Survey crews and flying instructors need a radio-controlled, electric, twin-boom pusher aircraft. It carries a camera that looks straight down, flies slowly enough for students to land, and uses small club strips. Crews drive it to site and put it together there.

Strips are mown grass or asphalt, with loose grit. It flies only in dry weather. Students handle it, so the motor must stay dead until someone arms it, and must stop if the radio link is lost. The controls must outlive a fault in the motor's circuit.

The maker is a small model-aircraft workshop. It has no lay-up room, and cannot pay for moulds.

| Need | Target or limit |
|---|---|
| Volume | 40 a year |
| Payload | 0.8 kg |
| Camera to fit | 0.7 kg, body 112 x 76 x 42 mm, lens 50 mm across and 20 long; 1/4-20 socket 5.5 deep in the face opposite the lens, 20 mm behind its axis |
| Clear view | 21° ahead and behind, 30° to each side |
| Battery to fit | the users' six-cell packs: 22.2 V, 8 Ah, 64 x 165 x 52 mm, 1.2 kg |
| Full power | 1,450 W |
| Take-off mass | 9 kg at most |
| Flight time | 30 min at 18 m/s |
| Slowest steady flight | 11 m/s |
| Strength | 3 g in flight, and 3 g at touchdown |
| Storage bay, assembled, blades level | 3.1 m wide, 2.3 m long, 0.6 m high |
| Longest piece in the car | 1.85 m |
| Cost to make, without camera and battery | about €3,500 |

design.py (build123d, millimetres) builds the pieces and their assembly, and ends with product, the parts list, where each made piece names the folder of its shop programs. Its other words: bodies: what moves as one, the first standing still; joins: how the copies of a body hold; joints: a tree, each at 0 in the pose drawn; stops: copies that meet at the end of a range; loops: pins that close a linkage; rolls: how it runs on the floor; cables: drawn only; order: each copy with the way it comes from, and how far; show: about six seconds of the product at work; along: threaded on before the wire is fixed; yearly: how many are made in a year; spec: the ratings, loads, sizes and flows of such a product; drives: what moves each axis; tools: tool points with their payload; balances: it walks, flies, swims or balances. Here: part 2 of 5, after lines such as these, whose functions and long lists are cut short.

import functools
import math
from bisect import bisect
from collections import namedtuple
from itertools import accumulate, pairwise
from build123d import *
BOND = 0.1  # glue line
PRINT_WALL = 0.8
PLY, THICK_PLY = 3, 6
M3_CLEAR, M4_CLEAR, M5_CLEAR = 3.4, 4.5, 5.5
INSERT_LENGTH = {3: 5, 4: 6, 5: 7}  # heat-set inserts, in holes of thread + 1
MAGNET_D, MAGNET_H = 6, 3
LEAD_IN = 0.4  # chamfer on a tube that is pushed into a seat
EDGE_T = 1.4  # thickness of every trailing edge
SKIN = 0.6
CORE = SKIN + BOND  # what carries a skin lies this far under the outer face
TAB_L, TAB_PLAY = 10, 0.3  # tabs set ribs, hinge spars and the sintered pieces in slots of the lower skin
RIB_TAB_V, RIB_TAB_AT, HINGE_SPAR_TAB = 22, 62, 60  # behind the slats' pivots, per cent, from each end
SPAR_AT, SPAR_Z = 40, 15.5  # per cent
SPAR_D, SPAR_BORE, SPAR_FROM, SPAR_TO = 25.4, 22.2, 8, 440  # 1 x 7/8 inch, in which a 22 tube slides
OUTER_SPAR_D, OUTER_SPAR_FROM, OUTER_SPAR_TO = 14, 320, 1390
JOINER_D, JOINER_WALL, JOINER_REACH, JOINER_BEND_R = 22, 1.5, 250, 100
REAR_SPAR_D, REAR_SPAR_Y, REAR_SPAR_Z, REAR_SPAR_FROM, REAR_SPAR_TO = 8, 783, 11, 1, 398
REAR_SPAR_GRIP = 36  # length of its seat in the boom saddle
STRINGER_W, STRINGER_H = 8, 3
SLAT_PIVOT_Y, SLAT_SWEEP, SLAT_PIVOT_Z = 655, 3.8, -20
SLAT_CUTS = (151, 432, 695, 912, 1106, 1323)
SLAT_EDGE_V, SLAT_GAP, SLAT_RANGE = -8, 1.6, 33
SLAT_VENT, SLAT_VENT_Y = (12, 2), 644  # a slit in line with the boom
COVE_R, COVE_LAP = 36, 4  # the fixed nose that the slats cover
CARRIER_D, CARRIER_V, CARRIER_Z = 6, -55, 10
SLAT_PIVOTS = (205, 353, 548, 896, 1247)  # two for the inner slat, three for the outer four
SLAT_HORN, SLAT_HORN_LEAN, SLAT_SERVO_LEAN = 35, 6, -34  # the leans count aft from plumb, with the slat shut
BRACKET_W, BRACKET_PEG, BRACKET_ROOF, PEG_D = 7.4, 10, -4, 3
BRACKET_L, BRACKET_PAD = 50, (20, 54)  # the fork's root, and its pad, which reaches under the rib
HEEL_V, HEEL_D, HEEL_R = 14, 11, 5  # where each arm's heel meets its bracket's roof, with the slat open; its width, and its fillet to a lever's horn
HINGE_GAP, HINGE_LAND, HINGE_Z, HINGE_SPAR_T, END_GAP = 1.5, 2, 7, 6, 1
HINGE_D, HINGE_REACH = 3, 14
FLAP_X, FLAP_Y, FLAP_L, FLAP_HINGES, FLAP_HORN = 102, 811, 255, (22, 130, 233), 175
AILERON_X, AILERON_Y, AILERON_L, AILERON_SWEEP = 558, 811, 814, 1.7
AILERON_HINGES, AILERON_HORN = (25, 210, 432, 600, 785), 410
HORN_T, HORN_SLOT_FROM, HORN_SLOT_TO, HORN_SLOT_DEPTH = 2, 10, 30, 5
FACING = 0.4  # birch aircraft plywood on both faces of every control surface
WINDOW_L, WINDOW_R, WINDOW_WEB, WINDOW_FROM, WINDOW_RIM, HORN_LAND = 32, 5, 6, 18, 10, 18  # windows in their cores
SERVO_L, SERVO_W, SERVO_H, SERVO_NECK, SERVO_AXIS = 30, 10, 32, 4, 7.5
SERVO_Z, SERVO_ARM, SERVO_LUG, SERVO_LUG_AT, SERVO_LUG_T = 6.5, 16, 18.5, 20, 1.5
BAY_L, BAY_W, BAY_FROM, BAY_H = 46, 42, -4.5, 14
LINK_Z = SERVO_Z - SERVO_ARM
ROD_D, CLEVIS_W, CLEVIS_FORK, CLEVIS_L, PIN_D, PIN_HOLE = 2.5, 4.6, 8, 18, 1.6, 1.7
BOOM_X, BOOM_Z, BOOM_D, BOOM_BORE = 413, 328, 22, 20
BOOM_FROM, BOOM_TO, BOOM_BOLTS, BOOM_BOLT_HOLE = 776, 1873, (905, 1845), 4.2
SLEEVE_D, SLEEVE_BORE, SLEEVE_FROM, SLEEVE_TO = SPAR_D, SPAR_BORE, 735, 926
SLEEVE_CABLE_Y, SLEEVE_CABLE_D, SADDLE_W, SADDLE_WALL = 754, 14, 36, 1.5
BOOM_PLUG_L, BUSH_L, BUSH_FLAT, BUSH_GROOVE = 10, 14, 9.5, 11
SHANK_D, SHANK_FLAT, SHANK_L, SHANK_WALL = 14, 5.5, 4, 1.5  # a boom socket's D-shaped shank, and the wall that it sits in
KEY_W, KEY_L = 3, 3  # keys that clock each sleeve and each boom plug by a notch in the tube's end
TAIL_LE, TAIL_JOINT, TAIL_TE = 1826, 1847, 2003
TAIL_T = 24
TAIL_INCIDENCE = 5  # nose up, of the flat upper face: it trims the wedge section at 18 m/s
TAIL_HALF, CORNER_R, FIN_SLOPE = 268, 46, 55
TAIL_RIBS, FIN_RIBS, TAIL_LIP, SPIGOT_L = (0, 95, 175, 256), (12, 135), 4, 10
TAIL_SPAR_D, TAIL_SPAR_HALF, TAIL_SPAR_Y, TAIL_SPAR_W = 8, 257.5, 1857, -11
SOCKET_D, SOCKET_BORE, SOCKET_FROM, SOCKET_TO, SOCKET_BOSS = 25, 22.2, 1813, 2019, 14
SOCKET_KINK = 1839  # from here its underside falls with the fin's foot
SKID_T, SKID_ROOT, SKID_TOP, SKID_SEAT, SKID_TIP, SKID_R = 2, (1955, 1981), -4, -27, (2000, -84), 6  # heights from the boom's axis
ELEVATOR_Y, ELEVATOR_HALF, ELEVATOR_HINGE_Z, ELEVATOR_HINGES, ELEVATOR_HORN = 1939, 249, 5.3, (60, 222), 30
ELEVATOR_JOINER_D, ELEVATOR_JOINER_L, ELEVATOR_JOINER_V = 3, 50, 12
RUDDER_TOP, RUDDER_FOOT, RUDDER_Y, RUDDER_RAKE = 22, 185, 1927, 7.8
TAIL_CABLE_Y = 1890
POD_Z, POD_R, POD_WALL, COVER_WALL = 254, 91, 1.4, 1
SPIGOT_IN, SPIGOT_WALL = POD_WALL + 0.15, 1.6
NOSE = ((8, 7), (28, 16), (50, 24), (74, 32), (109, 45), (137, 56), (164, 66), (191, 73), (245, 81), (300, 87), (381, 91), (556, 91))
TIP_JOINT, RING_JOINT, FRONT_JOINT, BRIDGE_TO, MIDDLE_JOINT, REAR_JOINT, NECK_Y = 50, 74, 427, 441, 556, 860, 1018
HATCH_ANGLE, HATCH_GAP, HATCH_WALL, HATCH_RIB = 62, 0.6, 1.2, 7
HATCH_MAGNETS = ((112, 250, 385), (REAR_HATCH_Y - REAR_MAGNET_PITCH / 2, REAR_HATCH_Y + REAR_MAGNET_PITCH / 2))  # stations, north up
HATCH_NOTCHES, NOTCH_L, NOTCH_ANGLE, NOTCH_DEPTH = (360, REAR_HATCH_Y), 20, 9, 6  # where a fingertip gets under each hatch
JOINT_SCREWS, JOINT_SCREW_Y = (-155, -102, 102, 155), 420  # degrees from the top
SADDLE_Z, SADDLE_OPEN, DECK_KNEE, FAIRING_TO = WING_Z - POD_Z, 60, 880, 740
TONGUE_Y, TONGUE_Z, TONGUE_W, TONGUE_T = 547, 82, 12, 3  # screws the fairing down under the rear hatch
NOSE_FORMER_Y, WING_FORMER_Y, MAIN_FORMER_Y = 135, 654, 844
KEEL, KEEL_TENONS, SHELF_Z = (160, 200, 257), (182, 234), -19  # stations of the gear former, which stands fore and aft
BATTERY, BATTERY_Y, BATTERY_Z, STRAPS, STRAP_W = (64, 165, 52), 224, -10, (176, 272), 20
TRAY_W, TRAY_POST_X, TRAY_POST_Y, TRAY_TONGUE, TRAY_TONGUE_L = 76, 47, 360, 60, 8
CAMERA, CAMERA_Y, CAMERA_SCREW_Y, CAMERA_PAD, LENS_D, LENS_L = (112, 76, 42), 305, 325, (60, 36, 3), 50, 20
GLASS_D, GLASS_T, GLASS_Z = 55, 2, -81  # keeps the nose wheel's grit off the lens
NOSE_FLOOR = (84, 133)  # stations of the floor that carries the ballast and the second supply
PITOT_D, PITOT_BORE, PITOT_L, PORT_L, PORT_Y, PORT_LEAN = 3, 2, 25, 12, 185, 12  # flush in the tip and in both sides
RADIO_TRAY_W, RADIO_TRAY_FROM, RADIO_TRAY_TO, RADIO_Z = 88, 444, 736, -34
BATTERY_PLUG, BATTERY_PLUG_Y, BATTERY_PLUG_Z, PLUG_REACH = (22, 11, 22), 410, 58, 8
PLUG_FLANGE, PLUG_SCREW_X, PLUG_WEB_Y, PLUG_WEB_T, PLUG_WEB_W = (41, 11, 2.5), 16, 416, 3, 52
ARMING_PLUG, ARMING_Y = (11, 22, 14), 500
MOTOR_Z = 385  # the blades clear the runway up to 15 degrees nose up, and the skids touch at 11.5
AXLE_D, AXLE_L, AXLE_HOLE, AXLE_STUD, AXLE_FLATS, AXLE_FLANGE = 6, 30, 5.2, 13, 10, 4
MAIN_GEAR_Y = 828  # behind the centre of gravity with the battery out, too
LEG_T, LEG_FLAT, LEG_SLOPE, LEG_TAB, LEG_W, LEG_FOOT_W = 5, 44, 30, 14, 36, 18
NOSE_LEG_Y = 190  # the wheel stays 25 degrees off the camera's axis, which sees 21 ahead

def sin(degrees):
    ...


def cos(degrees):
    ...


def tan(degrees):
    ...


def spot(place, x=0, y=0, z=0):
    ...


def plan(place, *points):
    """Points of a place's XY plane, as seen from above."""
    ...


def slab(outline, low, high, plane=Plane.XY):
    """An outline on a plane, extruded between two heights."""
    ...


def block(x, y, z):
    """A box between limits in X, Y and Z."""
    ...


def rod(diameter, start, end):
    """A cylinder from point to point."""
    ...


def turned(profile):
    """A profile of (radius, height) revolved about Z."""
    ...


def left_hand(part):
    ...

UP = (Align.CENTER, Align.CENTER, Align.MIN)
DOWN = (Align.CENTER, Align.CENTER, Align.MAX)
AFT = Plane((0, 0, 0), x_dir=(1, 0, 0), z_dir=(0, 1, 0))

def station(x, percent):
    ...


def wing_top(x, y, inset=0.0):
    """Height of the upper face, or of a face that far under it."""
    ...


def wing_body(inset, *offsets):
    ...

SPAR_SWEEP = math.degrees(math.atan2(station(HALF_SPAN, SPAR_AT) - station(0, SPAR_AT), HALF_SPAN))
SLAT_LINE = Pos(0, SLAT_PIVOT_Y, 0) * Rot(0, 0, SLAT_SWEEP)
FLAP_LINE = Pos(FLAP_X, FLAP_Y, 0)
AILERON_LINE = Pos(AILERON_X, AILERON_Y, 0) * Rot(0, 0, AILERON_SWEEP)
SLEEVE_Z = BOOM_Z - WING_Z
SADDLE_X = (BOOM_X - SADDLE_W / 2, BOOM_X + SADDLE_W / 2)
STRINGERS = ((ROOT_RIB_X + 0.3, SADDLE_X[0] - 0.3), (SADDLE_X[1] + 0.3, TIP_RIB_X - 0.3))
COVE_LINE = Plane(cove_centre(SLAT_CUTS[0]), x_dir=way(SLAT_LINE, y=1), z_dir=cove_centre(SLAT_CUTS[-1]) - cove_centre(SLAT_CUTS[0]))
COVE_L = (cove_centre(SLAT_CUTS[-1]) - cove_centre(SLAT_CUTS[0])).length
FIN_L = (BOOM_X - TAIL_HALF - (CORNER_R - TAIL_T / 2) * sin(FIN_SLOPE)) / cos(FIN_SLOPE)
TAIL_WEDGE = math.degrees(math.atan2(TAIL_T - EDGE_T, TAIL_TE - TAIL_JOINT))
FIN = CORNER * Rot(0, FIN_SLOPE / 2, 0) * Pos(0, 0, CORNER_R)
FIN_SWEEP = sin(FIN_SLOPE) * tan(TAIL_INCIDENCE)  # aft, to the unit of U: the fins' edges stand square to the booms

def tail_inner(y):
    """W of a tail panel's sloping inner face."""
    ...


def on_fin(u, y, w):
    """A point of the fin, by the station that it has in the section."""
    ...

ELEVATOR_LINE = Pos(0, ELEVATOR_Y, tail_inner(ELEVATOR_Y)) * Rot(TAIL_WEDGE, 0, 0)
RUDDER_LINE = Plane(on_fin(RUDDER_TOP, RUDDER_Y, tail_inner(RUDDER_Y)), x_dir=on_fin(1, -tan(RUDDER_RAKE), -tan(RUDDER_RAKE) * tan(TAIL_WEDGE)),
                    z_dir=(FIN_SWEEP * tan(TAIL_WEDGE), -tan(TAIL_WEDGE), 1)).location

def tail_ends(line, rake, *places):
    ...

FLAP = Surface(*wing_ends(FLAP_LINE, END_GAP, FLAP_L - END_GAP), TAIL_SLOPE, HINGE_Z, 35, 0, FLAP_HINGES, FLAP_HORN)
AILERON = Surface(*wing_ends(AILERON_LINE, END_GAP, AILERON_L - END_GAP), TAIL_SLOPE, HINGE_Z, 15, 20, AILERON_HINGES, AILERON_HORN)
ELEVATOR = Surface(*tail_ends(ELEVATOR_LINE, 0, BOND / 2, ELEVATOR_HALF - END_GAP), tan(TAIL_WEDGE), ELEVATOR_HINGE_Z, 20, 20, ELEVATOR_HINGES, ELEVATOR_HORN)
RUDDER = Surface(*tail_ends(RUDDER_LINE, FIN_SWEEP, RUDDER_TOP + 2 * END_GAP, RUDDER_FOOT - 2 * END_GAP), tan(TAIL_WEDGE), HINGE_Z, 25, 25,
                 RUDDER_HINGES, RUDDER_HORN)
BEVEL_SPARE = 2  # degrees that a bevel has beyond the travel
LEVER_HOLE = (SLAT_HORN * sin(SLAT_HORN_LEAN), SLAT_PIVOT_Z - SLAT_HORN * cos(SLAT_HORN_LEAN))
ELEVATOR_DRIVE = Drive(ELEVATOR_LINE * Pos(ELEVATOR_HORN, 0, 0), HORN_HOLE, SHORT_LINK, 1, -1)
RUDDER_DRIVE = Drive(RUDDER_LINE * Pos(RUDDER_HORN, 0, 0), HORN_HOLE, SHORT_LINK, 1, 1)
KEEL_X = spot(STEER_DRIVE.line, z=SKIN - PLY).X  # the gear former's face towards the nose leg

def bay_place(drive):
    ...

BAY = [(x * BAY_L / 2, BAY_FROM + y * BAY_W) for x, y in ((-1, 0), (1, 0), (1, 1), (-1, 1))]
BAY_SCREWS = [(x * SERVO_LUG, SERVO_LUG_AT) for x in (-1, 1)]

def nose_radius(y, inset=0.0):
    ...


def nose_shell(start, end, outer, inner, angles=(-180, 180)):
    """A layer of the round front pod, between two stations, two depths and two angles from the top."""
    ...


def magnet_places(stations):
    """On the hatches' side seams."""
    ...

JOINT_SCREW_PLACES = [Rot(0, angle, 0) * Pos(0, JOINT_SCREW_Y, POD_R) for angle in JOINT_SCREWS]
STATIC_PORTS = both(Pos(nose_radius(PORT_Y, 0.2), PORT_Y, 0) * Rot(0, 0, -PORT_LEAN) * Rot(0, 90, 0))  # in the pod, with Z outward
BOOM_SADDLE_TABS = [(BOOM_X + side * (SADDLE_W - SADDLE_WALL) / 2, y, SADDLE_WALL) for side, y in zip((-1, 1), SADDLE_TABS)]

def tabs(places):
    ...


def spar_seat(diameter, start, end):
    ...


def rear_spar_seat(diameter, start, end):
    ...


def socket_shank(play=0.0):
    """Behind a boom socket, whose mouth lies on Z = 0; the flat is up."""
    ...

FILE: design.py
def make_right_boom_saddle():
    """A box, open below, that ties the boom sleeve to both spars. A spigot inside the sleeve seats the boom's socket"""
    (x0, x1), front, rear = SADDLE_X, station(BOOM_X, SPAR_AT) - SPAR_D / 2 - 8, station(BOOM_X, 95)
    sleeve = (BOOM_X, SLEEVE_FROM, SLEEVE_Z), (BOOM_X, SLEEVE_TO, SLEEVE_Z)
    grip, seat, spigot = REAR_SPAR_TO - REAR_SPAR_GRIP, BOOM_FROM - BOOM_PLUG_L, SLEEVE_BORE / 2 - BOND
    with BuildPart() as room:
        add(block((x0 + SADDLE_WALL, x1 - SADDLE_WALL), (front + 1, rear - 8), (0, 50)))
        add(wing_body(CORE + 1, x0 - 2, x1 + 2), mode=Mode.INTERSECT)
        add(spar_seat(SPAR_D + 2.2, x0 - 5, x1 + 5), mode=Mode.SUBTRACT)
        add(rod(SLEEVE_D + 2.2, (BOOM_X, SLEEVE_FROM - 1.5, SLEEVE_Z), sleeve[1]), mode=Mode.SUBTRACT)
        add(rear_spar_seat(REAR_SPAR_D + 3, x0, BOOM_X - 8), mode=Mode.SUBTRACT)
    with BuildPart() as part:
        add(block(SADDLE_X, (front, rear), (SKIN, 50)))
        add(rear_spar_seat(REAR_SPAR_D + 3, grip, x0))
        add(block((grip, x0), (REAR_SPAR_Y - SADDLE_WALL / 2, REAR_SPAR_Y + SADDLE_WALL / 2), (SKIN, 50)))  # a web from skin to skin
        add(wing_body(CORE, grip - 1, x1 + 1), mode=Mode.INTERSECT)
        add(room.part, mode=Mode.SUBTRACT)
        add(spar_seat(SPAR_D + 2 * BOND, x0 - 5, x1 + 5), mode=Mode.SUBTRACT)
        add(rod(SLEEVE_D + 2 * BOND, *sleeve), mode=Mode.SUBTRACT)
        with Locations(Pos(BOOM_X, 0, SLEEVE_Z) * AFT.location):
            add(turned([(spigot - 1.2, SLEEVE_FROM), (spigot, SLEEVE_FROM), (spigot, seat - LEAD_IN), (spigot - LEAD_IN, seat), (0, seat),
                        (0, seat - SHANK_WALL), (spigot - 1.2, seat - SHANK_WALL)]))
            add(block((-KEY_W / 2, KEY_W / 2), (spigot - 0.5, SLEEVE_D / 2 + 0.5), (SLEEVE_FROM, SLEEVE_FROM + KEY_L)))
        add(Pos(BOOM_X, BOOM_FROM, SLEEVE_Z) * AFT.location * socket_shank(BOND), mode=Mode.SUBTRACT)
        add(rear_spar_seat(REAR_SPAR_D + 2 * BOND, grip - 1, REAR_SPAR_TO + 0.3), mode=Mode.SUBTRACT)
        add(rod(SLEEVE_CABLE_D, (x0 - 1, SLEEVE_CABLE_Y, SLEEVE_Z), (x1 + 1, SLEEVE_CABLE_Y, SLEEVE_Z)), mode=Mode.SUBTRACT)
        add(tabs(BOOM_SADDLE_TABS))
    return part.part


def make_boom_bush():
    """Bonded into the boom at each bolt, to hold its insert; the leads lie in its groove. Z runs aft and Y down"""
    with BuildPart() as bush:
        Cylinder(BOOM_BORE / 2 - BOND, BUSH_L)
        chamfer(bush.edges().filter_by(GeomType.CIRCLE), 0.5)
        with BuildSketch():
            with Locations((0, -BUSH_GROOVE)):
                SlotCenterToCenter(BUSH_GROOVE, BUSH_GROOVE, rotation=90)
            with Locations((0, BUSH_FLAT)):
                Rectangle(BOOM_BORE, 1, align=(Align.CENTER, Align.MIN))
        extrude(amount=BUSH_L, both=True, mode=Mode.SUBTRACT)
        add(rod(5, (0, BUSH_FLAT, 0), (0, -BUSH_FLAT, 0)), mode=Mode.SUBTRACT)  # for an M4 insert
    return bush.part


def make_spar_bush():
    """Steps the spar down from the inner tube to the outer one"""
    length, outer, bore, land = SPAR_TO - OUTER_SPAR_FROM, SPAR_BORE / 2 - BOND, OUTER_SPAR_D / 2 + BOND, 12
    return turned([(bore + 0.5, 0), (outer - 0.5, 0), (outer, 0.5), (outer, land), (bore + 1, land + 3), (bore + 1, length - land - 3),
                   (outer, length - land), (outer, length), (bore + 0.5, length), (bore, length - 0.5), (bore, 0.5)])


def make_wing_joiner():
    """Bent to the spars' sweep"""
    with BuildPart() as joiner:
        with BuildLine() as path:
            tips = [(side * JOINER_REACH * cos(SPAR_SWEEP), JOINER_REACH * sin(SPAR_SWEEP)) for side in (-1, 1)]
            FilletPolyline(tips[0], (0, 0), tips[1], radius=JOINER_BEND_R)
        with BuildSketch(Plane((*tips[0], 0), z_dir=(cos(SPAR_SWEEP), -sin(SPAR_SWEEP), 0))):
            Circle(JOINER_D / 2)
            Circle(JOINER_D / 2 - JOINER_WALL, mode=Mode.SUBTRACT)
        sweep(path=path.wire())
        ends = joiner.faces().filter_by(GeomType.PLANE)
        chamfer([face.outer_wire().edge() for face in ends], LEAD_IN)
    return joiner.part


def stringer_length(start, end):
    return round(end - start)


def stringer(start, end):
    """Backs the joint between the front and the rear skins"""
    with BuildPart() as strip:
        Box(stringer_length(start, end) - 1, STRINGER_W, STRINGER_H, align=DOWN)
    return strip.part


def make_inner_stringer():
    return stringer(*STRINGERS[0])


def make_outer_stringer():
    return stringer(*STRINGERS[1])


def hinge_spar(line, length, hinges):
    """Closes the wing ahead of a control surface, about its own mid-plane"""
    ends = (-1.8, length - 0.3)
    tops = [(s, wing_top(*plan(line, (s, -HINGE_GAP / 2))[0], CORE)) for s in ends[::-1]]
    with BuildPart() as spar:
        with BuildSketch(Plane.XZ):
            Polygon(*[(s, SKIN) for s in ends], *tops, align=None)
            with Locations((HINGE_SPAR_TAB, BOND), (length - HINGE_SPAR_TAB, BOND)):
                Rectangle(TAB_L, SKIN, align=(Align.CENTER, Align.MIN))
            with Locations(*[(s, HINGE_Z) for s in hinges]):
                Circle(HINGE_D / 2 + BOND / 2, mode=Mode.SUBTRACT)
        extrude(amount=HINGE_SPAR_T / 2, both=True)
    return spar.part


def make_flap_spar():
    return hinge_spar(FLAP_LINE, FLAP_L, FLAP_HINGES)


def make_aileron_spar():
    return hinge_spar(AILERON_LINE, AILERON_L, AILERON_HINGES)


# ---------------------------------------------------------------- Slats
def slat(number):
    """An open shell with ribs at its ends and beside each arm; the carrier rod runs through them."""
    start, end = SLAT_CUTS[number - 1] + SLAT_GAP / 2, SLAT_CUTS[number] - SLAT_GAP / 2
    arms = [s for s in SLAT_PIVOTS if start < s < end]
    with BuildPart() as room:
        add(SLAT_LINE * block((start + PRINT_WALL, end - PRINT_WALL), (-100, 0), (-5, 50)))
        add(wing_body(PRINT_WALL, start - 21, end + 21), mode=Mode.INTERSECT)
        for s in [s + HORN_T / 2 + BOND / 2 for s in arms] or [(start + end) / 2]:
            add(SLAT_LINE * block((s, s + PRINT_WALL), (-101, 1), (-6, 51)), mode=Mode.SUBTRACT)
    with BuildPart() as part:
        with BuildSketch(Plane(SLAT_LINE * Plane.YZ.offset(start).location)):
            edge, lip = SLAT_EDGE_V - SLAT_GAP / 2, -COVE_R - 1
            Polygon((-99, -4), (lip, -4), (lip, 8), (edge, 18), (edge, 49), (-99, 49), align=None)
        extrude(amount=end - start)
        add(wing_body(0, start - 20, end + 20), mode=Mode.INTERSECT)
        add(room.part, mode=Mode.SUBTRACT)
        with BuildSketch(COVE_LINE.offset(-10)):
            Circle(COVE_R + 0.6)
        extrude(amount=COVE_L + 20, mode=Mode.SUBTRACT)
        add(rod(CARRIER_D + 2 * BOND, *[spot(SLAT_LINE, s, CARRIER_V, CARRIER_Z) for s in (start - 1, end + 1)]), mode=Mode.SUBTRACT)
        for s in arms:
            add(SLAT_LINE * block((s - HORN_T / 2 - 0.2, s + HORN_T / 2 + BOND / 2), (CARRIER_V - 6, 0), (-5, 5)), mode=Mode.SUBTRACT)
        if start < BOOM_X < end:
            with BuildSketch(Plane.XY.offset(CARRIER_Z + CARRIER_D)):
                with Locations((BOOM_X, SLAT_VENT_Y)):
                    SlotOverall(*SLAT_VENT)
            extrude(amount=30, mode=Mode.SUBTRACT)
    return part.part


def make_right_slat_1():
    return slat(1)


def make_right_slat_2():
    return slat(2)


def make_right_slat_3():
    return slat(3)


def make_right_slat_4():
    return slat(4)


def make_right_slat_5():
    return slat(5)


SLAT_ARM_HOLES = ((0, SLAT_PIVOT_Z, 3.1), (CARRIER_V, CARRIER_Z, CARRIER_D + BOND))
SLAT_LEVER_HOLES = (*SLAT_ARM_HOLES, (*LEVER_HOLE, PIN_HOLE))


def slat_arm(holes):
    """From the pivot under the wing forward to the carrier rod, with a heel that stops the open slat"""
    pivot, eye, *horn = (hole[:2] for hole in holes)
    knee = (-COVE_R - 12, -8)
    heel = tuple(spot(Pos(*pivot) * Rot(0, 0, -SLAT_RANGE), HEEL_V, BRACKET_ROOF - HEEL_D / 2 - SLAT_PIVOT_Z))[:2]
    with BuildPart() as arm:
        with BuildSketch(Plane.YZ) as outline:
            for start, end, width in ((pivot, heel, HEEL_D), (pivot, knee, 9), (knee, eye, 9)):
                SlotCenterPoint(((start[0] + end[0]) / 2, (start[1] + end[1]) / 2), end, width)
            with Locations(pivot, eye):
                Circle(5.5)
            if horn:
                with Locations(Pos(*pivot) * Rot(0, 0, SLAT_HORN_LEAN)):
                    Polygon((-5.4, 0), (-3, -SLAT_HORN), (3, -SLAT_HORN), (5.4, 0), align=None)
                with Locations(*horn):
                    Circle(3)
                fillet(outline.vertices().sort_by_distance((HEEL_D / 2, SLAT_PIVOT_Z - HEEL_D / 2))[0], HEEL_R)
            for v, z, diameter in holes:
                with Locations((v, z)):
                    Circle(diameter / 2, mode=Mode.SUBTRACT)
        extrude(amount=HORN_T / 2, both=True)
    return arm.part


def make_slat_arm():
    return slat_arm(SLAT_ARM_HOLES)


def make_slat_lever():
    """The arm that the servo works, by a long horn below the pivot."""
    return slat_arm(SLAT_LEVER_HOLES)


def make_slat_bracket():
    """A fork under a rib, located by two pegs in the lower skin"""
    with BuildPart() as bracket:
        with BuildSketch(Plane.YZ):
            Polygon((-5, SLAT_PIVOT_Z), (5, SLAT_PIVOT_Z), (BRACKET_L / 2, 0), (-BRACKET_L / 2, 0), align=None)
            with Locations((0, SLAT_PIVOT_Z)):
                Circle(5)
                Circle(1.55, mode=Mode.SUBTRACT)
        extrude(amount=BRACKET_W / 2, both=True)
        with Locations((0, 0, BRACKET_ROOF)):
            Box(HORN_T + 0.4, BRACKET_L, 30, align=DOWN, mode=Mode.SUBTRACT)
        with BuildSketch():
            RectangleRounded(*BRACKET_PAD, 4)
        extrude(amount=-1.2)
        with Locations((0, -BRACKET_PEG), (0, BRACKET_PEG)):
            Cylinder(PEG_D / 2, SKIN - BOND, align=UP)
    return bracket.part


# ---------------------------------------------------------------- Control surfaces and their drives
def surface_top(surface):
    """The plane of a control surface's sloping face."""
    start, end = (Vector(s, v, EDGE_T) for _, s, v in (surface.start, surface.end))
    along = (end - start).normalized()
    return Plane(start, x_dir=along, z_dir=Vector(-along.Y * surface.slope, along.X * surface.slope, 1))


def surface_outline(surface, front=HINGE_GAP / 2):
    noses = [(s + (edge_s - s) * front / v, front) for s, edge_s, v in (surface.start, surface.end)]
    return [*noses, surface.end[1:], surface.start[1:]]


def surface_windows(surface):
    """The windows' size and centres: a row on each side of the solid foam that holds the horn."""
    depth = math.floor(min(surface.start[2], surface.end[2]) - WINDOW_RIM - WINDOW_FROM)
    start, end = max(surface.start[:2]) + WINDOW_WEB, min(surface.end[:2]) - WINDOW_WEB
    steps = [(HORN_LAND + WINDOW_L) / 2 + k * (WINDOW_L + WINDOW_WEB) for k in range(round(end / WINDOW_L))]
    centres = sorted((surface.horn or ELEVATOR_HORN) + side * step for step in steps for side in (1, -1))
    return (WINDOW_L, depth), [(s, WINDOW_FROM + depth / 2) for s in centres if start <= s - WINDOW_L / 2 and s + WINDOW_L / 2 <= end]


def horn_slot(surface):
    with BuildSketch() as slot:
        with Locations((surface.horn, (HORN_SLOT_FROM + HORN_SLOT_TO) / 2)):
            SlotCenterToCenter(HORN_SLOT_TO - HORN_SLOT_FROM, HORN_T + BOND, rotation=90)
    return slot.sketch


def control_surface(surface):
    """The core: a wedge with a bevelled nose."""
    size, centres = surface_windows(surface)
    with BuildPart() as part:
        with BuildSketch(Plane.XY.offset(FACING)):
            Polygon(*surface_outline(surface), align=None)
            with Locations(*centres):
                RectangleRounded(*size, WINDOW_R, mode=Mode.SUBTRACT)
        extrude(amount=25)
        split(bisect_by=surface_top(surface).offset(-FACING), keep=Keep.BOTTOM)
        for sign, travel in ((1, surface.up), (-1, surface.down)):
            if travel:
                bevel = travel + BEVEL_SPARE
                split(bisect_by=Plane((0, HINGE_GAP / 2, surface.axis_z + sign * HINGE_LAND / 2), z_dir=(0, -cos(bevel), sign * sin(bevel))), keep=Keep.BOTTOM)
        for s in surface.hinges:
            add(rod(HINGE_D + BOND, (s, 0, surface.axis_z), (s, HINGE_REACH + 0.5, surface.axis_z)), mode=Mode.SUBTRACT)
        if surface.horn:
            extrude(horn_slot(surface), amount=HORN_SLOT_DEPTH, mode=Mode.SUBTRACT)
    return part.part


def flat_facing(surface, halves=1):
    """On the flat face, from the bevel to the trailing edge, about its own mid-plane. The horn's tab passes through it."""
    outline = surface_outline(surface, HINGE_GAP / 2 + (surface.axis_z - HINGE_LAND / 2) * tan(surface.down + BEVEL_SPARE))
    if halves == 2:
        outline = [*outline[1:3], *[(-s, v) for s, v in outline[2:0:-1]]]
    with BuildPart() as facing:
        with BuildSketch():
            Polygon(*outline, align=None)
            add(horn_slot(surface), mode=Mode.SUBTRACT)
        extrude(amount=FACING / 2, both=True)
    return facing.part


def sloping_facing(surface):
    """On the sloping face, in that face's own plane, about its own mid-plane."""
    top, lean = surface_top(surface), tan(surface.up + BEVEL_SPARE) if surface.up else 0
    bevel = Plane((0, HINGE_GAP / 2 + BOND, surface.axis_z + HINGE_LAND / 2), z_dir=(0, -1, lean))
    corners = [Axis((s, v, 0), (0, 0, 1)).intersect(top) for s, v in surface_outline(surface)]
    noses = [Axis(edge, nose - edge).intersect(bevel) for nose, edge in zip(corners[:2], corners[:1:-1])]
    with BuildPart() as facing:
        with BuildSketch():
            Polygon(*[tuple(top.to_local_coords(point))[:2] for point in noses + corners[2:]], align=None)
        extrude(amount=FACING / 2, both=True)
    return facing.part


def make_flap_lower_facing():
    return flat_facing(FLAP)


def make_flap_upper_facing():
    return sloping_facing(FLAP)


def make_aileron_lower_facing():
    return flat_facing(AILERON)


def make_aileron_upper_facing():
    return sloping_facing(AILERON)


def make_elevator_lower_facing():
    """In one piece, so that it carries the horn's torque to the left half."""
    return flat_facing(ELEVATOR, 2)


def make_elevator_upper_facing():
    return sloping_facing(ELEVATOR)


def make_rudder_lower_facing():
    return flat_facing(RUDDER)


def make_rudder_upper_facing():
    return sloping_facing(RUDDER)


def make_right_flap():
    return control_surface(FLAP)


def make_right_aileron():
    return control_surface(AILERON)


def make_right_rudder():
    return control_surface(RUDDER)


ELEVATOR_JOINER_Z = ELEVATOR_HINGE_Z - 0.8


def elevator_half(surface):
    with BuildPart() as half:
        add(control_surface(surface))
        ends = [(s, ELEVATOR_JOINER_V, ELEVATOR_JOINER_Z) for s in (0, ELEVATOR_JOINER_L / 2 + 0.5)]
        add(rod(ELEVATOR_JOINER_D + BOND, *ends), mode=Mode.SUBTRACT)
    return half.part


def make_right_elevator():
    return elevator_half(ELEVATOR)


def make_horn():
    """Its tab is bonded into the surface, and its hole lies under the hinge line"""
    with BuildPart() as horn:
        with BuildSketch(Plane.YZ):
            Polygon((-1.8, LINK_Z + 2.4), (0.9, LINK_Z - 2.8), (HORN_SLOT_TO + 3, -1.5), (HORN_SLOT_TO + 3, 0), (HORN_SLOT_TO, 0),
                    (HORN_SLOT_TO, HORN_SLOT_DEPTH - 0.3), (HORN_SLOT_FROM, HORN_SLOT_DEPTH - 0.3), (HORN_SLOT_FROM, 0), (HORN_SLOT_FROM - 2, 0), align=None)
            with Locations((0, LINK_Z)):
                Circle(3.2)
                Circle(PIN_HOLE / 2, mode=Mode.SUBTRACT)
        extrude(amount=HORN_T / 2, both=True)
    return horn.part


def make_servo_frame():
    """Bonded inside the skin round the bay; the servo's lugs bear on its two bosses"""
    with BuildPart() as part:
        for rim, height in ((2.5, 1), (1, 3)):
            with BuildSketch(Plane.XY.offset(SKIN)):
                with Locations((0, BAY_FROM + BAY_W / 2)):
                    RectangleRounded(BAY_L + 2 * rim, BAY_W + 2 * rim, 1)
                    Rectangle(BAY_L, BAY_W, mode=Mode.SUBTRACT)
            extrude(amount=height)
        seat = SERVO_Z + SERVO_LUG_T / 2
        for x, y in BAY_SCREWS:
            side = math.copysign(1, x)
            add(slab([(y - 11, SKIN), (y + 11, SKIN), (y + 3, BAY_H), (y - 3, BAY_H)], *sorted((side * BAY_L / 2, side * (BAY_L / 2 + 1.2))), Plane.YZ))
            add(block((x, side * BAY_L / 2), (y - 3, y + 3), (seat, BAY_H)))
            with Locations((x, y, seat)):
                Cylinder(3, BAY_H - seat, align=UP)
                Cylinder(0.85, BAY_H, align=UP, mode=Mode.SUBTRACT)
    return part.part


def make_servo_cover():
    """Flush in the skin; its posts clamp the servo's lugs"""
    with BuildPart() as cover:
        with BuildSketch():
            with Locations((0, BAY_FROM + BAY_W / 2)):
                RectangleRounded(BAY_L - 0.6, BAY_W - 0.6, 1)
            SlotOverall(SERVO_L + 10, HORN_T + 1.4, mode=Mode.SUBTRACT)
        extrude(amount=1)
        with Locations(*BAY_SCREWS):
            Cylinder(2.8, SERVO_Z - SERVO_LUG_T / 2, align=UP)
            Cylinder(1.25, SERVO_Z, align=UP, mode=Mode.SUBTRACT)
    return cover.part


def make_servo_case():
    """Z is the output's axis, with the arm's mid-plane on Z = 0."""
    middle = SERVO_L / 2 - SERVO_AXIS
    with BuildPart() as case:
        with BuildSketch(Plane.XY.offset(-SERVO_NECK)):
            with Locations((0, middle)):
                RectangleRounded(SERVO_W, SERVO_L, 1.5)
        extrude(amount=-SERVO_H)
        for depth in (9, SERVO_H - 3):  # seams of gear lid and floor
            with BuildSketch(Plane.XY.offset(-SERVO_NECK - depth)):
                with Locations((0, middle)):
                    Rectangle(SERVO_W + 1, SERVO_L + 1)
                    RectangleRounded(SERVO_W - 0.5, SERVO_L - 0.5, 1.2, mode=Mode.SUBTRACT)
            extrude(amount=0.3, mode=Mode.SUBTRACT)
        with BuildSketch(Plane.YZ):
            with Locations((middle, -SERVO_LUG_AT)):
                SlotCenterToCenter(2 * SERVO_LUG, 6)
                with GridLocations(2 * SERVO_LUG, 0, 2, 1):
                    Circle(1.2, mode=Mode.SUBTRACT)
        extrude(amount=SERVO_LUG_T / 2, both=True)
        with Locations((0, 0, -SERVO_NECK)):
            Cylinder(2.53, 8, align=DOWN, mode=Mode.SUBTRACT)
    return case.part


def make_servo_arm():
    """Output shaft, arm and arm screw."""
    with BuildPart() as arm:
        add(turned([(0, -SERVO_NECK - 7.9), (2.5, -SERVO_NECK - 7.9), (2.5, 0.1 - SERVO_NECK), (3.7, 0.1 - SERVO_NECK),
                    (3.7, 1), (2.2, 1), (2, 2.3), (0, 2.3)]))
        with BuildSketch():
            Polygon((-3.2, 0), (3.2, 0), (2.3, SERVO_ARM), (-2.3, SERVO_ARM), align=None)
            with Locations((0, SERVO_ARM)):
                Circle(2.3)
            with Locations((0, SERVO_ARM), (0, SERVO_ARM - 4)):
                Circle(PIN_HOLE / 2, mode=Mode.SUBTRACT)
        extrude(amount=HORN_T / 2, both=True)
    return arm.part


def make_clevis():
    """The pin, along Z, is pressed through both cheeks."""
    with BuildPart() as clevis:
        with BuildSketch():
            Circle(CLEVIS_W / 2)
            Rectangle(CLEVIS_W, CLEVIS_FORK + 1.5, align=(Align.CENTER, Align.MIN))
        extrude(amount=CLEVIS_W / 2, both=True)
        add(rod(CLEVIS_W - 0.2, (0, CLEVIS_FORK, 0), (0, CLEVIS_L, 0)))
        Box(2 * CLEVIS_W, 2 * CLEVIS_FORK, HORN_T + 0.2, mode=Mode.SUBTRACT)
        add(rod(ROD_D, (0, CLEVIS_FORK, 0), (0, CLEVIS_L, 0)), mode=Mode.SUBTRACT)
        Cylinder(PIN_D / 2 - 0.02, 2 * CLEVIS_W, mode=Mode.SUBTRACT)
    return clevis.part


def make_clevis_pin():
    """The head bears on Z = 0."""
    return turned([(0, -CLEVIS_W), (PIN_D / 2 - 0.2, -CLEVIS_W), (PIN_D / 2, 0.3 - CLEVIS_W), (PIN_D / 2, 0), (1.4, 0), (1.4, 0.6), (0, 0.6)])


def hinge_half(direction, width):
    with BuildPart() as half:
        with BuildSketch(Plane.YZ):
            SlotCenterPoint((direction * 2, 0), (0, 0), 2.1)
        extrude(amount=width / 2, both=True)
        with Locations(Rot(-90 * direction, 0, 0)):
            add(turned([(0, 2), (HINGE_D / 2, 2), (HINGE_D / 2, HINGE_REACH - 2), (0.7, HINGE_REACH), (0, HINGE_REACH)]))
    return half.part


def make_hinge_fork():
    with BuildPart() as fork:
        add(hinge_half(-1, 2))
        Box(1, 3, 3, mode=Mode.SUBTRACT)
        Cylinder(0.45, 2, rotation=(0, 90, 0))
    return fork.part


def make_hinge_tongue():
    with BuildPart() as tongue:
        add(hinge_half(1, 0.9))
        Cylinder(0.48, 2, rotation=(0, 90, 0), mode=Mode.SUBTRACT)
    return tongue.part


# ---------------------------------------------------------------- Tail
def tail_section(inset=0.0, front=TAIL_JOINT, rear=TAIL_TE):
    """Behind the nose strip: a flat outer face and a sloping inner one, as (station, W)."""
    lift = inset / cos(TAIL_WEDGE)
    return [(front, -inset), (front, tail_inner(front) + lift), (rear, tail_inner(rear) + lift), (rear, -inset)]


def tail_nose_section(plane):
    """A round shell, with two lips that enter the panel."""
    depth, half = TAIL_JOINT - TAIL_LE, TAIL_T / 2
    with BuildSketch(plane) as section:
        with Locations((TAIL_JOINT, -half)):
            Ellipse(depth, half)
            Ellipse(depth - PRINT_WALL, half - PRINT_WALL, mode=Mode.SUBTRACT)
            Rectangle(2 * depth, 2 * TAIL_T, align=(Align.MIN, Align.CENTER), mode=Mode.SUBTRACT)
        lip = PRINT_WALL + BOND
        for face, inward, slope in ((0, -1, 0), (-TAIL_T, 1, tan(TAIL_WEDGE))):
            corners = ((-2, 0.5), (0, 0.5), (0, lip), (TAIL_LIP, lip), (TAIL_LIP, lip + PRINT_WALL), (-1, lip + PRINT_WALL))
            points = [(TAIL_JOINT + y, face + inward * w + slope * max(y, 0)) for y, w in corners]
            Polygon(*points[::inward], align=None)
    return section.sketch


TAIL_ROOM = tail_section(PRINT_WALL, TAIL_JOINT - 1, TAIL_TE - 9)
TAIL_SPIGOT = (TAIL_JOINT + TAIL_LIP + 1.2, RUDDER_Y - 6)


def raked(outline, start, end, rake):
    """A section drawn out along a panel, whose edges run aft by rake to the unit."""
    with BuildPart() as part:
        with BuildSketch(Plane.YZ.offset(start)):
            with Locations((rake * start, 0)):
                Polygon(*outline, align=None)
        extrude(amount=(end - start) * math.hypot(1, rake), dir=(1, rake, 0))
    return part.part


def tail_panel(length, rake, ribs, line, cut, surface, drive, spar):
    """A thin-walled panel, open at the front, with ribs, hinge bosses and a servo bay."""
    def recess(grow):
        start, end = tail_ends(line, rake, cut[0] - grow, cut[1] + grow)
        edges = [[(s + (edge_s - s) * at / v, at) for at in (-HINGE_GAP / 2 - grow, v + 5)] for s, edge_s, v in (start, end)]
        return line * slab(edges[0] + edges[1][::-1], -5, 30)
    with BuildPart() as room:
        add(raked(TAIL_ROOM, -1, length + 1, rake))
        add(recess(PRINT_WALL), mode=Mode.SUBTRACT)
        for u in ribs:
            with BuildSketch(Plane((u, rake * u, 0), x_dir=(0, 1, 0), z_dir=(1, 0, 0))):
                Polygon(*tail_section(-1, TAIL_SPIGOT[0]), align=None)
                Polygon(*tail_section(2.2, TAIL_SPAR_Y + 9 * spar, RUDDER_Y - 14), align=None, mode=Mode.SUBTRACT)
                if spar:
                    with Locations((TAIL_SPAR_Y, TAIL_SPAR_W)):
                        Circle(TAIL_SPAR_D / 2 + BOND, mode=Mode.SUBTRACT)
            extrude(amount=PRINT_WALL, mode=Mode.SUBTRACT)
        for s in surface.hinges:
            add(line * rod(HINGE_D + 2.2, (s, 0, surface.axis_z), (s, 3 - HINGE_REACH, surface.axis_z)), mode=Mode.SUBTRACT)
    with BuildPart() as panel:
        add(raked(tail_section(), 0, length, rake))
        add(recess(0), mode=Mode.SUBTRACT)
        add(room.part, mode=Mode.SUBTRACT)
        for s in surface.hinges:
            add(line * rod(HINGE_D + 2 * BOND, (s, 0, surface.axis_z), (s, -HINGE_REACH, surface.axis_z)), mode=Mode.SUBTRACT)
        if drive:
            add(bay_place(drive) * make_servo_frame())
            add(bay_place(drive) * slab(BAY, -1, 1.2), mode=Mode.SUBTRACT)
    return panel.part


def make_right_tailplane():
    return tail_panel(TAIL_HALF, 0, TAIL_RIBS, ELEVATOR_LINE, (-5, ELEVATOR_HALF), ELEVATOR, ELEVATOR_DRIVE, True)


def make_left_tailplane():
    return left_hand(tail_panel(TAIL_HALF, 0, TAIL_RIBS, ELEVATOR_LINE, (-5, ELEVATOR_HALF), ELEVATOR, None, True))


SOCKET_AXIS = FIN.inverse() * Pos(BOOM_X, 0, BOOM_Z)  # in the fin, with Y along the boom and Z plumb
SOCKET_SEAT = BOOM_TO + BOOM_PLUG_L
SOCKET_STATIONS = (SOCKET_FROM, SOCKET_KINK, SOCKET_SEAT + SHANK_WALL, SOCKET_TO)


def fin_socket(grow, stations):
    """Round where the boom enters, oval where the boom's axis and the fin's foot part, and round again about the foot."""
    with BuildPart() as socket:
        for y in stations:
            drop = max(y - SOCKET_KINK, 0) * tan(TAIL_INCIDENCE)
            stretch = drop if y < stations[-1] else 0
            with BuildSketch(Plane(SOCKET_AXIS * Pos(0, y, stretch / 2 - drop) * AFT.location)):
                Ellipse((SOCKET_D + stretch) / 2 + grow, SOCKET_D / 2 + grow, rotation=90)
        loft(ruled=True)
    return socket.part

def make_right_fin():
    """With the socket for the boom along its foot, and a slotted web in that for the skid."""
    def skid_seat(grow, top):
        return SOCKET_AXIS * block((-SKID_T / 2 - grow, SKID_T / 2 + grow), (SKID_ROOT[0] - grow, SKID_ROOT[1] + grow), (SKID_SEAT, top))
    bore = SOCKET_BORE / 2
    with BuildPart() as room:
        add(fin_socket(-PRINT_WALL, (SOCKET_STATIONS[2], SOCKET_TO - 1)))
        add(skid_seat(1.2, SOCKET_D), mode=Mode.SUBTRACT)
    with BuildPart() as fin:
        add(tail_panel(FIN_L, FIN_SWEEP, FIN_RIBS, RUDDER_LINE, (RUDDER_TOP, RUDDER_FOOT), RUDDER, RUDDER_DRIVE, False))
        add(fin_socket(0, SOCKET_STATIONS))
        add(SOCKET_AXIS * rod(10, (0, BOOM_BOLTS[1], 0), (0, BOOM_BOLTS[1], -SOCKET_BOSS)))
        add(skid_seat(1.2, -SOCKET_D / 2))
        add(room.part, mode=Mode.SUBTRACT)
        add(skid_seat(BOND, SKID_TOP), mode=Mode.SUBTRACT)
        with Locations(SOCKET_AXIS * AFT.location):
            add(turned([(0, SOCKET_FROM), (bore + 0.5, SOCKET_FROM), (bore, SOCKET_FROM + 1), (bore, SOCKET_SEAT), (0, SOCKET_SEAT)]), mode=Mode.SUBTRACT)
        add(SOCKET_AXIS * Pos(0, BOOM_TO, 0) * AFT.location * Rot(0, 180, 0) * socket_shank(BOND), mode=Mode.SUBTRACT)
        add(SOCKET_AXIS * rod(M4_CLEAR, (0, BOOM_BOLTS[1], 0), (0, BOOM_BOLTS[1], -SOCKET_BOSS)), mode=Mode.SUBTRACT)
        add(rod(11, *[on_fin(u, TAIL_CABLE_Y + 6, -8.5) for u in (FIN_L, FIN_L - SOCKET_D / 2 - 5)]), mode=Mode.SUBTRACT)
    return fin.part


def make_tail_skid():
    """Touches the runway before the propeller can. It is bonded into the fin's socket"""
    (front, rear), (y, z) = SKID_ROOT, SKID_TIP
    toe = [(y + side * SKID_R * cos(20), z + side * SKID_R * sin(20)) for side in (-1, 1)]
    with BuildPart() as skid:
        with BuildSketch(Plane.YZ):
            Polygon((front, SKID_TOP), (front, SKID_SEAT), *toe, (rear, SKID_SEAT), (rear, SKID_TOP), align=None)
            with Locations(SKID_TIP):
                Circle(SKID_R)
        extrude(amount=SKID_T / 2, both=True)
    return skid.part


def make_tail_nose():
    with BuildPart() as nose:
        extrude(tail_nose_section(Plane.YZ), amount=TAIL_HALF / 2, both=True)
    return nose.part


def make_right_fin_nose():
    with BuildPart() as nose:
        extrude(tail_nose_section(Plane.YZ), amount=FIN_L - 3, dir=(1, FIN_SWEEP, 0))
        add(fin_socket(BOND, SOCKET_STATIONS), mode=Mode.SUBTRACT)
        add(raked([(TAIL_JOINT, 1), (TAIL_JOINT, -TAIL_T - 1), (TAIL_TE, 1)], FIN_L - SOCKET_D / 2 - 2, FIN_L, FIN_SWEEP), mode=Mode.SUBTRACT)
    return nose.part


CORNER_ENDS = [Plane(Rot(0, side * FIN_SLOPE / 2, 0) * Pos(0, 0, CORNER_R) * Plane.YZ.location) for side in (-1, 1)]


def make_tail_corner():
    """Joins tailplane and fin by a spigot in each."""
    lip = PRINT_WALL + BOND
    with BuildPart() as corner:
        with BuildSketch(CORNER_ENDS[0]):
            Polygon(*tail_section(), align=None)
            Polygon(*TAIL_ROOM, align=None, mode=Mode.SUBTRACT)
        revolve(axis=Axis.Y, revolution_arc=FIN_SLOPE)
        for plane, outward in zip(CORNER_ENDS, (-1, 1)):
            for outer, front, reach in ((PRINT_WALL / 2, TAIL_SPIGOT[0], -1.2), (lip, TAIL_SPIGOT[0], SPIGOT_L)):
                with BuildSketch(plane):
                    Polygon(*tail_section(outer, front, TAIL_SPIGOT[1]), align=None)
                    Polygon(*tail_section(lip + PRINT_WALL, front + PRINT_WALL, TAIL_SPIGOT[1] - PRINT_WALL), align=None, mode=Mode.SUBTRACT)
                extrude(amount=outward * reach)
    return corner.part


def make_corner_nose():
    with BuildPart() as nose:
        revolve(tail_nose_section(CORNER_ENDS[0]), axis=Axis.Y, revolution_arc=FIN_SLOPE)
    return nose.part


# ---------------------------------------------------------------- Pod
SPIGOT_BORE = SPIGOT_IN + SPIGOT_WALL


def make_nose_tip():
    with BuildPart() as tip:
        with BuildSketch():
            with BuildLine():
                Spline((0, 0), *[(r, y) for y, r in NOSE[:3]], tangents=((1, 0), (0.35, 1)))
                inside = [(nose_radius(y, POD_WALL + 0.2), y) for y in (TIP_JOINT, 40, 28, 18)]
                Polyline((nose_radius(TIP_JOINT), TIP_JOINT), (nose_radius(TIP_JOINT - 6, SPIGOT_IN), TIP_JOINT),
                         (nose_radius(TIP_JOINT - 6, SPIGOT_IN), TIP_JOINT + 5), (inside[1][0] - 0.2, TIP_JOINT + 5), *inside[1:], (5, 8), (0, 4), (0, 0))
            make_face()
        revolve(axis=Axis.Y)
        add(rod(PITOT_D + 3, (0, 3, 0), (0, PITOT_L - 8, 0)))
        add(rod(PITOT_D + 2 * BOND, (0, -1, 0), (0, PITOT_L, 0)), mode=Mode.SUBTRACT)
    return tip.part


def make_nose_ring():
    """Takes the tip's spigot in front, and has one of its own behind, on which the front hatch lies too."""
    seat = nose_radius(TIP_JOINT - 6, SPIGOT_IN) + BOND
    spigot = nose_radius(RING_JOINT, SPIGOT_IN)
    with BuildPart() as ring:
        with BuildSketch():
            Polygon((seat, TIP_JOINT), (nose_radius(TIP_JOINT), TIP_JOINT), (nose_radius(RING_JOINT), RING_JOINT), (spigot, RING_JOINT),
                    (spigot, RING_JOINT + 6), (spigot - SPIGOT_WALL, RING_JOINT + 6), (spigot - SPIGOT_WALL - 1, RING_JOINT - 3),
                    (nose_radius(TIP_JOINT + 5, POD_WALL + 0.3), TIP_JOINT + 5), (seat, TIP_JOINT + 5), align=None)
        revolve(axis=Axis.Y)
    return ring.part


def magnet_seats(stations, start, end, low, high):
    """Blocks on the wall, under or over the magnets' plane."""
    with BuildPart() as seats:
        for place in magnet_places(stations):
            x, y, z = spot(place)
            add(block((x - math.copysign(4.5, x), math.copysign(POD_R, x)), (y - 4.5, y + 4.5), (z + low, z + high)))
        add(nose_shell(start, end, POD_WALL / 2, 24), mode=Mode.INTERSECT)
    return seats.part


def hatch_opening(start, end, stations, notch_y, shell_from, shell_to):
    """What a shell gains round a hatch (ledges, finger cups and magnet seats), and what it loses (finger notches and magnet pockets)."""
    def each_side(front, rear, outer, inner, high, low):
        return [nose_shell(front, rear, outer, inner, angles) for angles in ((high, low), (-low, -high))]
    front, rear, foot = notch_y - NOTCH_L / 2, notch_y + NOTCH_L / 2, HATCH_ANGLE + NOTCH_ANGLE
    ledges = each_side(start, end, POD_WALL / 2, SPIGOT_BORE + 0.15, HATCH_ANGLE - 3, HATCH_ANGLE + 3)
    cups = each_side(front - HATCH_WALL, rear + HATCH_WALL, POD_WALL / 2 + 0.2, NOTCH_DEPTH + HATCH_WALL, HATCH_ANGLE - 5, foot + 1)
    pockets = [place * Cylinder(MAGNET_D / 2 + BOND, MAGNET_H, align=DOWN) for place in magnet_places(stations)]
    return [*ledges, *cups, magnet_seats(stations, shell_from, shell_to, -5, 0)], each_side(front, rear, -2, NOTCH_DEPTH, HATCH_ANGLE - 4, foot) + pockets


def hatch(start, end, stations):
    with BuildPart() as part:
        edge = HATCH_ANGLE - math.degrees(HATCH_GAP / POD_R)
        add(nose_shell(start + HATCH_GAP, end - HATCH_GAP, 0, HATCH_WALL, (-edge, edge)))
        with BuildPart(mode=Mode.PRIVATE) as seats:
            add(magnet_seats(stations, start, end, 0, 14))
            for place in magnet_places(stations):  # clear of the ledge
                x, y, z = spot(place)
                add(block((x + math.copysign(4.6, x), math.copysign(POD_R, x)), (y - 6, y + 6), (z - 1, z + 15)), mode=Mode.SUBTRACT)
        add(seats.part)
        for y in stations:  # a rib from magnet to magnet
            add(nose_shell(y - 1, y + 1, POD_WALL / 2, HATCH_RIB, (10 - edge, edge - 10)))
        with Locations(*magnet_places(stations)):
            Cylinder(MAGNET_D / 2 + BOND, MAGNET_H, align=UP, mode=Mode.SUBTRACT)
    return part.part


def make_front_hatch():
    return hatch(RING_JOINT, FRONT_JOINT, HATCH_MAGNETS[0])


def make_rear_hatch():
    return hatch(BRIDGE_TO, MIDDLE_JOINT, HATCH_MAGNETS[1])


def keel_foot():
    """The gear former's lower edge, as (station, height)."""
    return [(y, 0.3 - math.sqrt(nose_radius(y, POD_WALL) ** 2 - (KEEL_X + PLY + 1) ** 2)) for y in KEEL]


def make_front_shell():
    """The bay for battery, camera and nose gear, open at the top."""
    gains, pockets = hatch_opening(RING_JOINT + 8, JOINT_SCREW_Y - 10, HATCH_MAGNETS[0], HATCH_NOTCHES[0], RING_JOINT, FRONT_JOINT)
    with BuildPart() as fittings:
        with Locations(*[(side * TRAY_POST_X, TRAY_POST_Y, BATTERY_Z - PLY) for side in (1, -1)]):
            Cylinder(4.2, POD_R, align=DOWN)
        for side in (1, -1):  # a web from each post to the wall
            add(block((side * (TRAY_POST_X + 3), side * POD_R), (TRAY_POST_Y - POD_WALL / 2, TRAY_POST_Y + POD_WALL / 2), (-POD_R, BATTERY_Z - PLY - 1)))
        add(slab([*keel_foot(), (KEEL[-1], -POD_R), (KEEL[0], -POD_R)], KEEL_X, KEEL_X + PLY, Plane.YZ))  # a land under the gear former
        add(slab([*[(x - 3, y) for x, y in shelf_edge()], (POD_R, KEEL[-1]), (POD_R, KEEL[0])], SHELF_Z - 1.5, SHELF_Z))  # a ledge under its shelf
        with Locations((0, CAMERA_Y, GLASS_Z + GLASS_T)):
            Cylinder(GLASS_D / 2 + 1.5, POD_R, align=DOWN)
        with Locations(*STATIC_PORTS):
            Cylinder(PITOT_D / 2 + 1.5, PORT_L / 2, align=DOWN)
        add(nose_shell(KEEL[0] - 5, TRAY_POST_Y + 12, POD_WALL / 2 - 0.2, None), mode=Mode.INTERSECT)
    with BuildPart() as floor:  # for the ballast and the second supply
        add(block((-POD_R, POD_R), NOSE_FLOOR, (-POD_WALL, 0)))
        add(nose_shell(RING_JOINT + 8, NOSE_FORMER_Y, POD_WALL / 2 - 0.2, None), mode=Mode.INTERSECT)
    with BuildPart() as shell:
        for start, end in pairwise((RING_JOINT, NOSE[-2][0], FRONT_JOINT)):  # tapering, then parallel
            add(nose_shell(start, end, 0, POD_WALL, (HATCH_ANGLE, 360 - HATCH_ANGLE)))
        for gain in (*gains, fittings.part, floor.part):
            add(gain)
        add(nose_shell(RING_JOINT + 7, JOINT_SCREW_Y - 9, -1, SPIGOT_IN, (-HATCH_ANGLE - 0.02, HATCH_ANGLE + 0.02)), mode=Mode.SUBTRACT)
        add(pockets, mode=Mode.SUBTRACT)
        with Locations(*[(side * TRAY_POST_X, TRAY_POST_Y, BATTERY_Z - PLY) for side in (1, -1)]):
            Cylinder(2, INSERT_LENGTH[3] + 2, align=DOWN, mode=Mode.SUBTRACT)
        with Locations((0, CAMERA_Y, GLASS_Z)):  # the camera looks through here
            Cylinder(GLASS_D / 2 + BOND, 2 * GLASS_T, align=UP, mode=Mode.SUBTRACT)
            Cylinder(GLASS_D / 2 - 2, POD_R, align=DOWN, mode=Mode.SUBTRACT)
        with Locations((0, NOSE_LEG_Y, -POD_R / 2)):
            Cylinder(AXLE_D / 2 + 1.5, POD_R, align=DOWN, mode=Mode.SUBTRACT)
        with Locations(*STATIC_PORTS):
            Cylinder(PITOT_D / 2 + BOND, 2 * PORT_L, mode=Mode.SUBTRACT)
        with Locations(*JOINT_SCREW_PLACES):
            Cylinder(M3_CLEAR / 2, 8, mode=Mode.SUBTRACT)
    return shell.part


def make_middle_shell():
    """The radio bay, with a spigot at each end, a web for the battery's socket in front and a seat for the fairing's tongue behind."""
    gains, pockets = hatch_opening(BRIDGE_TO - 1, MIDDLE_JOINT - 1, HATCH_MAGNETS[1], HATCH_NOTCHES[1], BRIDGE_TO, MIDDLE_JOINT)
    outer, spigot, bore, inner = (POD_R - depth for depth in (0, SPIGOT_IN, SPIGOT_BORE, POD_WALL))
    front, rear = JOINT_SCREW_Y - 7, MIDDLE_JOINT + 8
    with BuildPart() as fittings:
        add(block((-POD_R, POD_R), (RADIO_TRAY_FROM + 3, RADIO_TRAY_FROM + 4.5), (RADIO_Z - PLY - 9, RADIO_Z - PLY)))
        add(block((-POD_R, POD_R), (RADIO_TRAY_FROM, RADIO_TRAY_FROM + 8), (RADIO_Z - PLY - 1.2, RADIO_Z - PLY)))
        with Locations((0, ARMING_Y, -POD_R)):
            Box(ARMING_PLUG[0] + 3, ARMING_PLUG[1] + 3, 10, align=UP)
        with Locations(*[place * Pos(0, 0, -SPIGOT_IN - 0.3) for place in JOINT_SCREW_PLACES]):
            Cylinder(4, INSERT_LENGTH[3], align=DOWN)
        add(rod(2 * POD_R - POD_WALL, (0, front, 0), (0, rear, 0)), mode=Mode.INTERSECT)
    with BuildPart() as hangers:
        foot, back, half = BATTERY_PLUG_Z - BATTERY_PLUG[1], PLUG_WEB_Y + PLUG_WEB_T, PLUG_WEB_W / 2
        add(block((-half, half), (PLUG_WEB_Y, back), (foot, POD_R)))
        for x in (-half, half - 2):
            add(slab([(back, foot), (BRIDGE_TO, POD_R), (back, POD_R)], x, x + 2, Plane.YZ))
        cheek = TONGUE_W / 2 + 2.5
        add(block((-cheek, cheek), (TONGUE_Y - 5, rear - 1), (TONGUE_Z - INSERT_LENGTH[3] - 1, TONGUE_Z)))
        add(block((-cheek, cheek), (MIDDLE_JOINT - 4, rear - 1), (TONGUE_Z, POD_R)))
        add(rod(2 * spigot - SPIGOT_WALL, (0, front, 0), (0, rear, 0)), mode=Mode.INTERSECT)
        with BuildSketch(Plane.XZ.offset(-back)):
            with Locations((0, BATTERY_PLUG_Z)):
                Rectangle(BATTERY_PLUG[0] + 0.6, BATTERY_PLUG[1] + 0.6)
                with GridLocations(2 * PLUG_SCREW_X, 0, 2, 1):
                    Circle(M3_CLEAR / 2)
        extrude(amount=PLUG_WEB_T, mode=Mode.SUBTRACT)
        with Locations((0, TONGUE_Y, TONGUE_Z)):
            Cylinder(2, 10, align=DOWN, mode=Mode.SUBTRACT)  # for an M3 insert
    with BuildPart() as shell:
        with BuildSketch(Plane.YZ):
            Polygon((front, bore), (front, spigot - 0.3), (front + 1, spigot), (FRONT_JOINT, spigot), (FRONT_JOINT, outer), (MIDDLE_JOINT, outer),
                    (MIDDLE_JOINT, spigot), (rear, spigot - 0.3), (rear, bore - 0.3), (MIDDLE_JOINT - 5, bore), (MIDDLE_JOINT - 6, inner),
                    (BRIDGE_TO + 6, inner), (BRIDGE_TO + 5, bore), align=None)
        revolve(axis=Axis.Y)
        add(nose_shell(BRIDGE_TO + 5, MIDDLE_JOINT - 5, -1, 4, (2 - HATCH_ANGLE, HATCH_ANGLE - 2)), mode=Mode.SUBTRACT)
        for gain in (*gains, fittings.part, hangers.part):
            add(gain)
        add(block((-TONGUE_W / 2 - 0.3, TONGUE_W / 2 + 0.3), (TONGUE_Y, rear + 1), (TONGUE_Z, POD_R)), mode=Mode.SUBTRACT)
        add(nose_shell(BRIDGE_TO, MIDDLE_JOINT, -1, SPIGOT_IN, (-HATCH_ANGLE, HATCH_ANGLE)), mode=Mode.SUBTRACT)
        add(pockets, mode=Mode.SUBTRACT)
        with Locations(*JOINT_SCREW_PLACES):
            Cylinder(2, 20, mode=Mode.SUBTRACT)
        with Locations((0, ARMING_Y, -POD_R)):
            Box(ARMING_PLUG[0] + 2 * BOND, ARMING_PLUG[1] + 2 * BOND, 30, mode=Mode.SUBTRACT)
    return shell.part


def below_deck(lift=0.0):
    """All that lies under the seam between the pod and its deck."""
    knee = [(MIDDLE_JOINT - 5, SADDLE_Z + lift), (DECK_KNEE, SADDLE_Z + lift), (NECK_Y + 5, MOTOR_Z - POD_Z + lift)]
    return slab([*knee, (NECK_Y + 5, -2 * POD_R), (MIDDLE_JOINT - 5, -2 * POD_R)], -2 * POD_R, 2 * POD_R, Plane.YZ)


@functools.cache
def wing_room():
    """The wing's centre, with clearance, in the pod's heights."""
    with BuildPart() as room:
        add(Pos(0, 0, SADDLE_Z) * wing_body(-0.15, -POD_R - 10, 0, POD_R + 10))
    return room.part


def under_wing_nose(grow):
    """The corner under the wing's leading edge, which the saddle fills and the fairing leaves free."""
    edge = [(x, station(x, 0) + 0.5 - grow) for x in (-POD_R - 5, 0, POD_R + 5)]
    return slab([*edge, (POD_R + 5, station(0, 25)), (-POD_R - 5, station(0, 25))], SADDLE_Z - 0.5, SADDLE_Z + 8.5 + 2 * grow)


# The main leg's pad is a box under the belly, into which the main former reaches: half width, front and rear of its inside
GEAR_BOX = (LEG_FLAT - 10, MAIN_GEAR_Y - LEG_W / 2, MAIN_FORMER_Y + PLY + BOND)
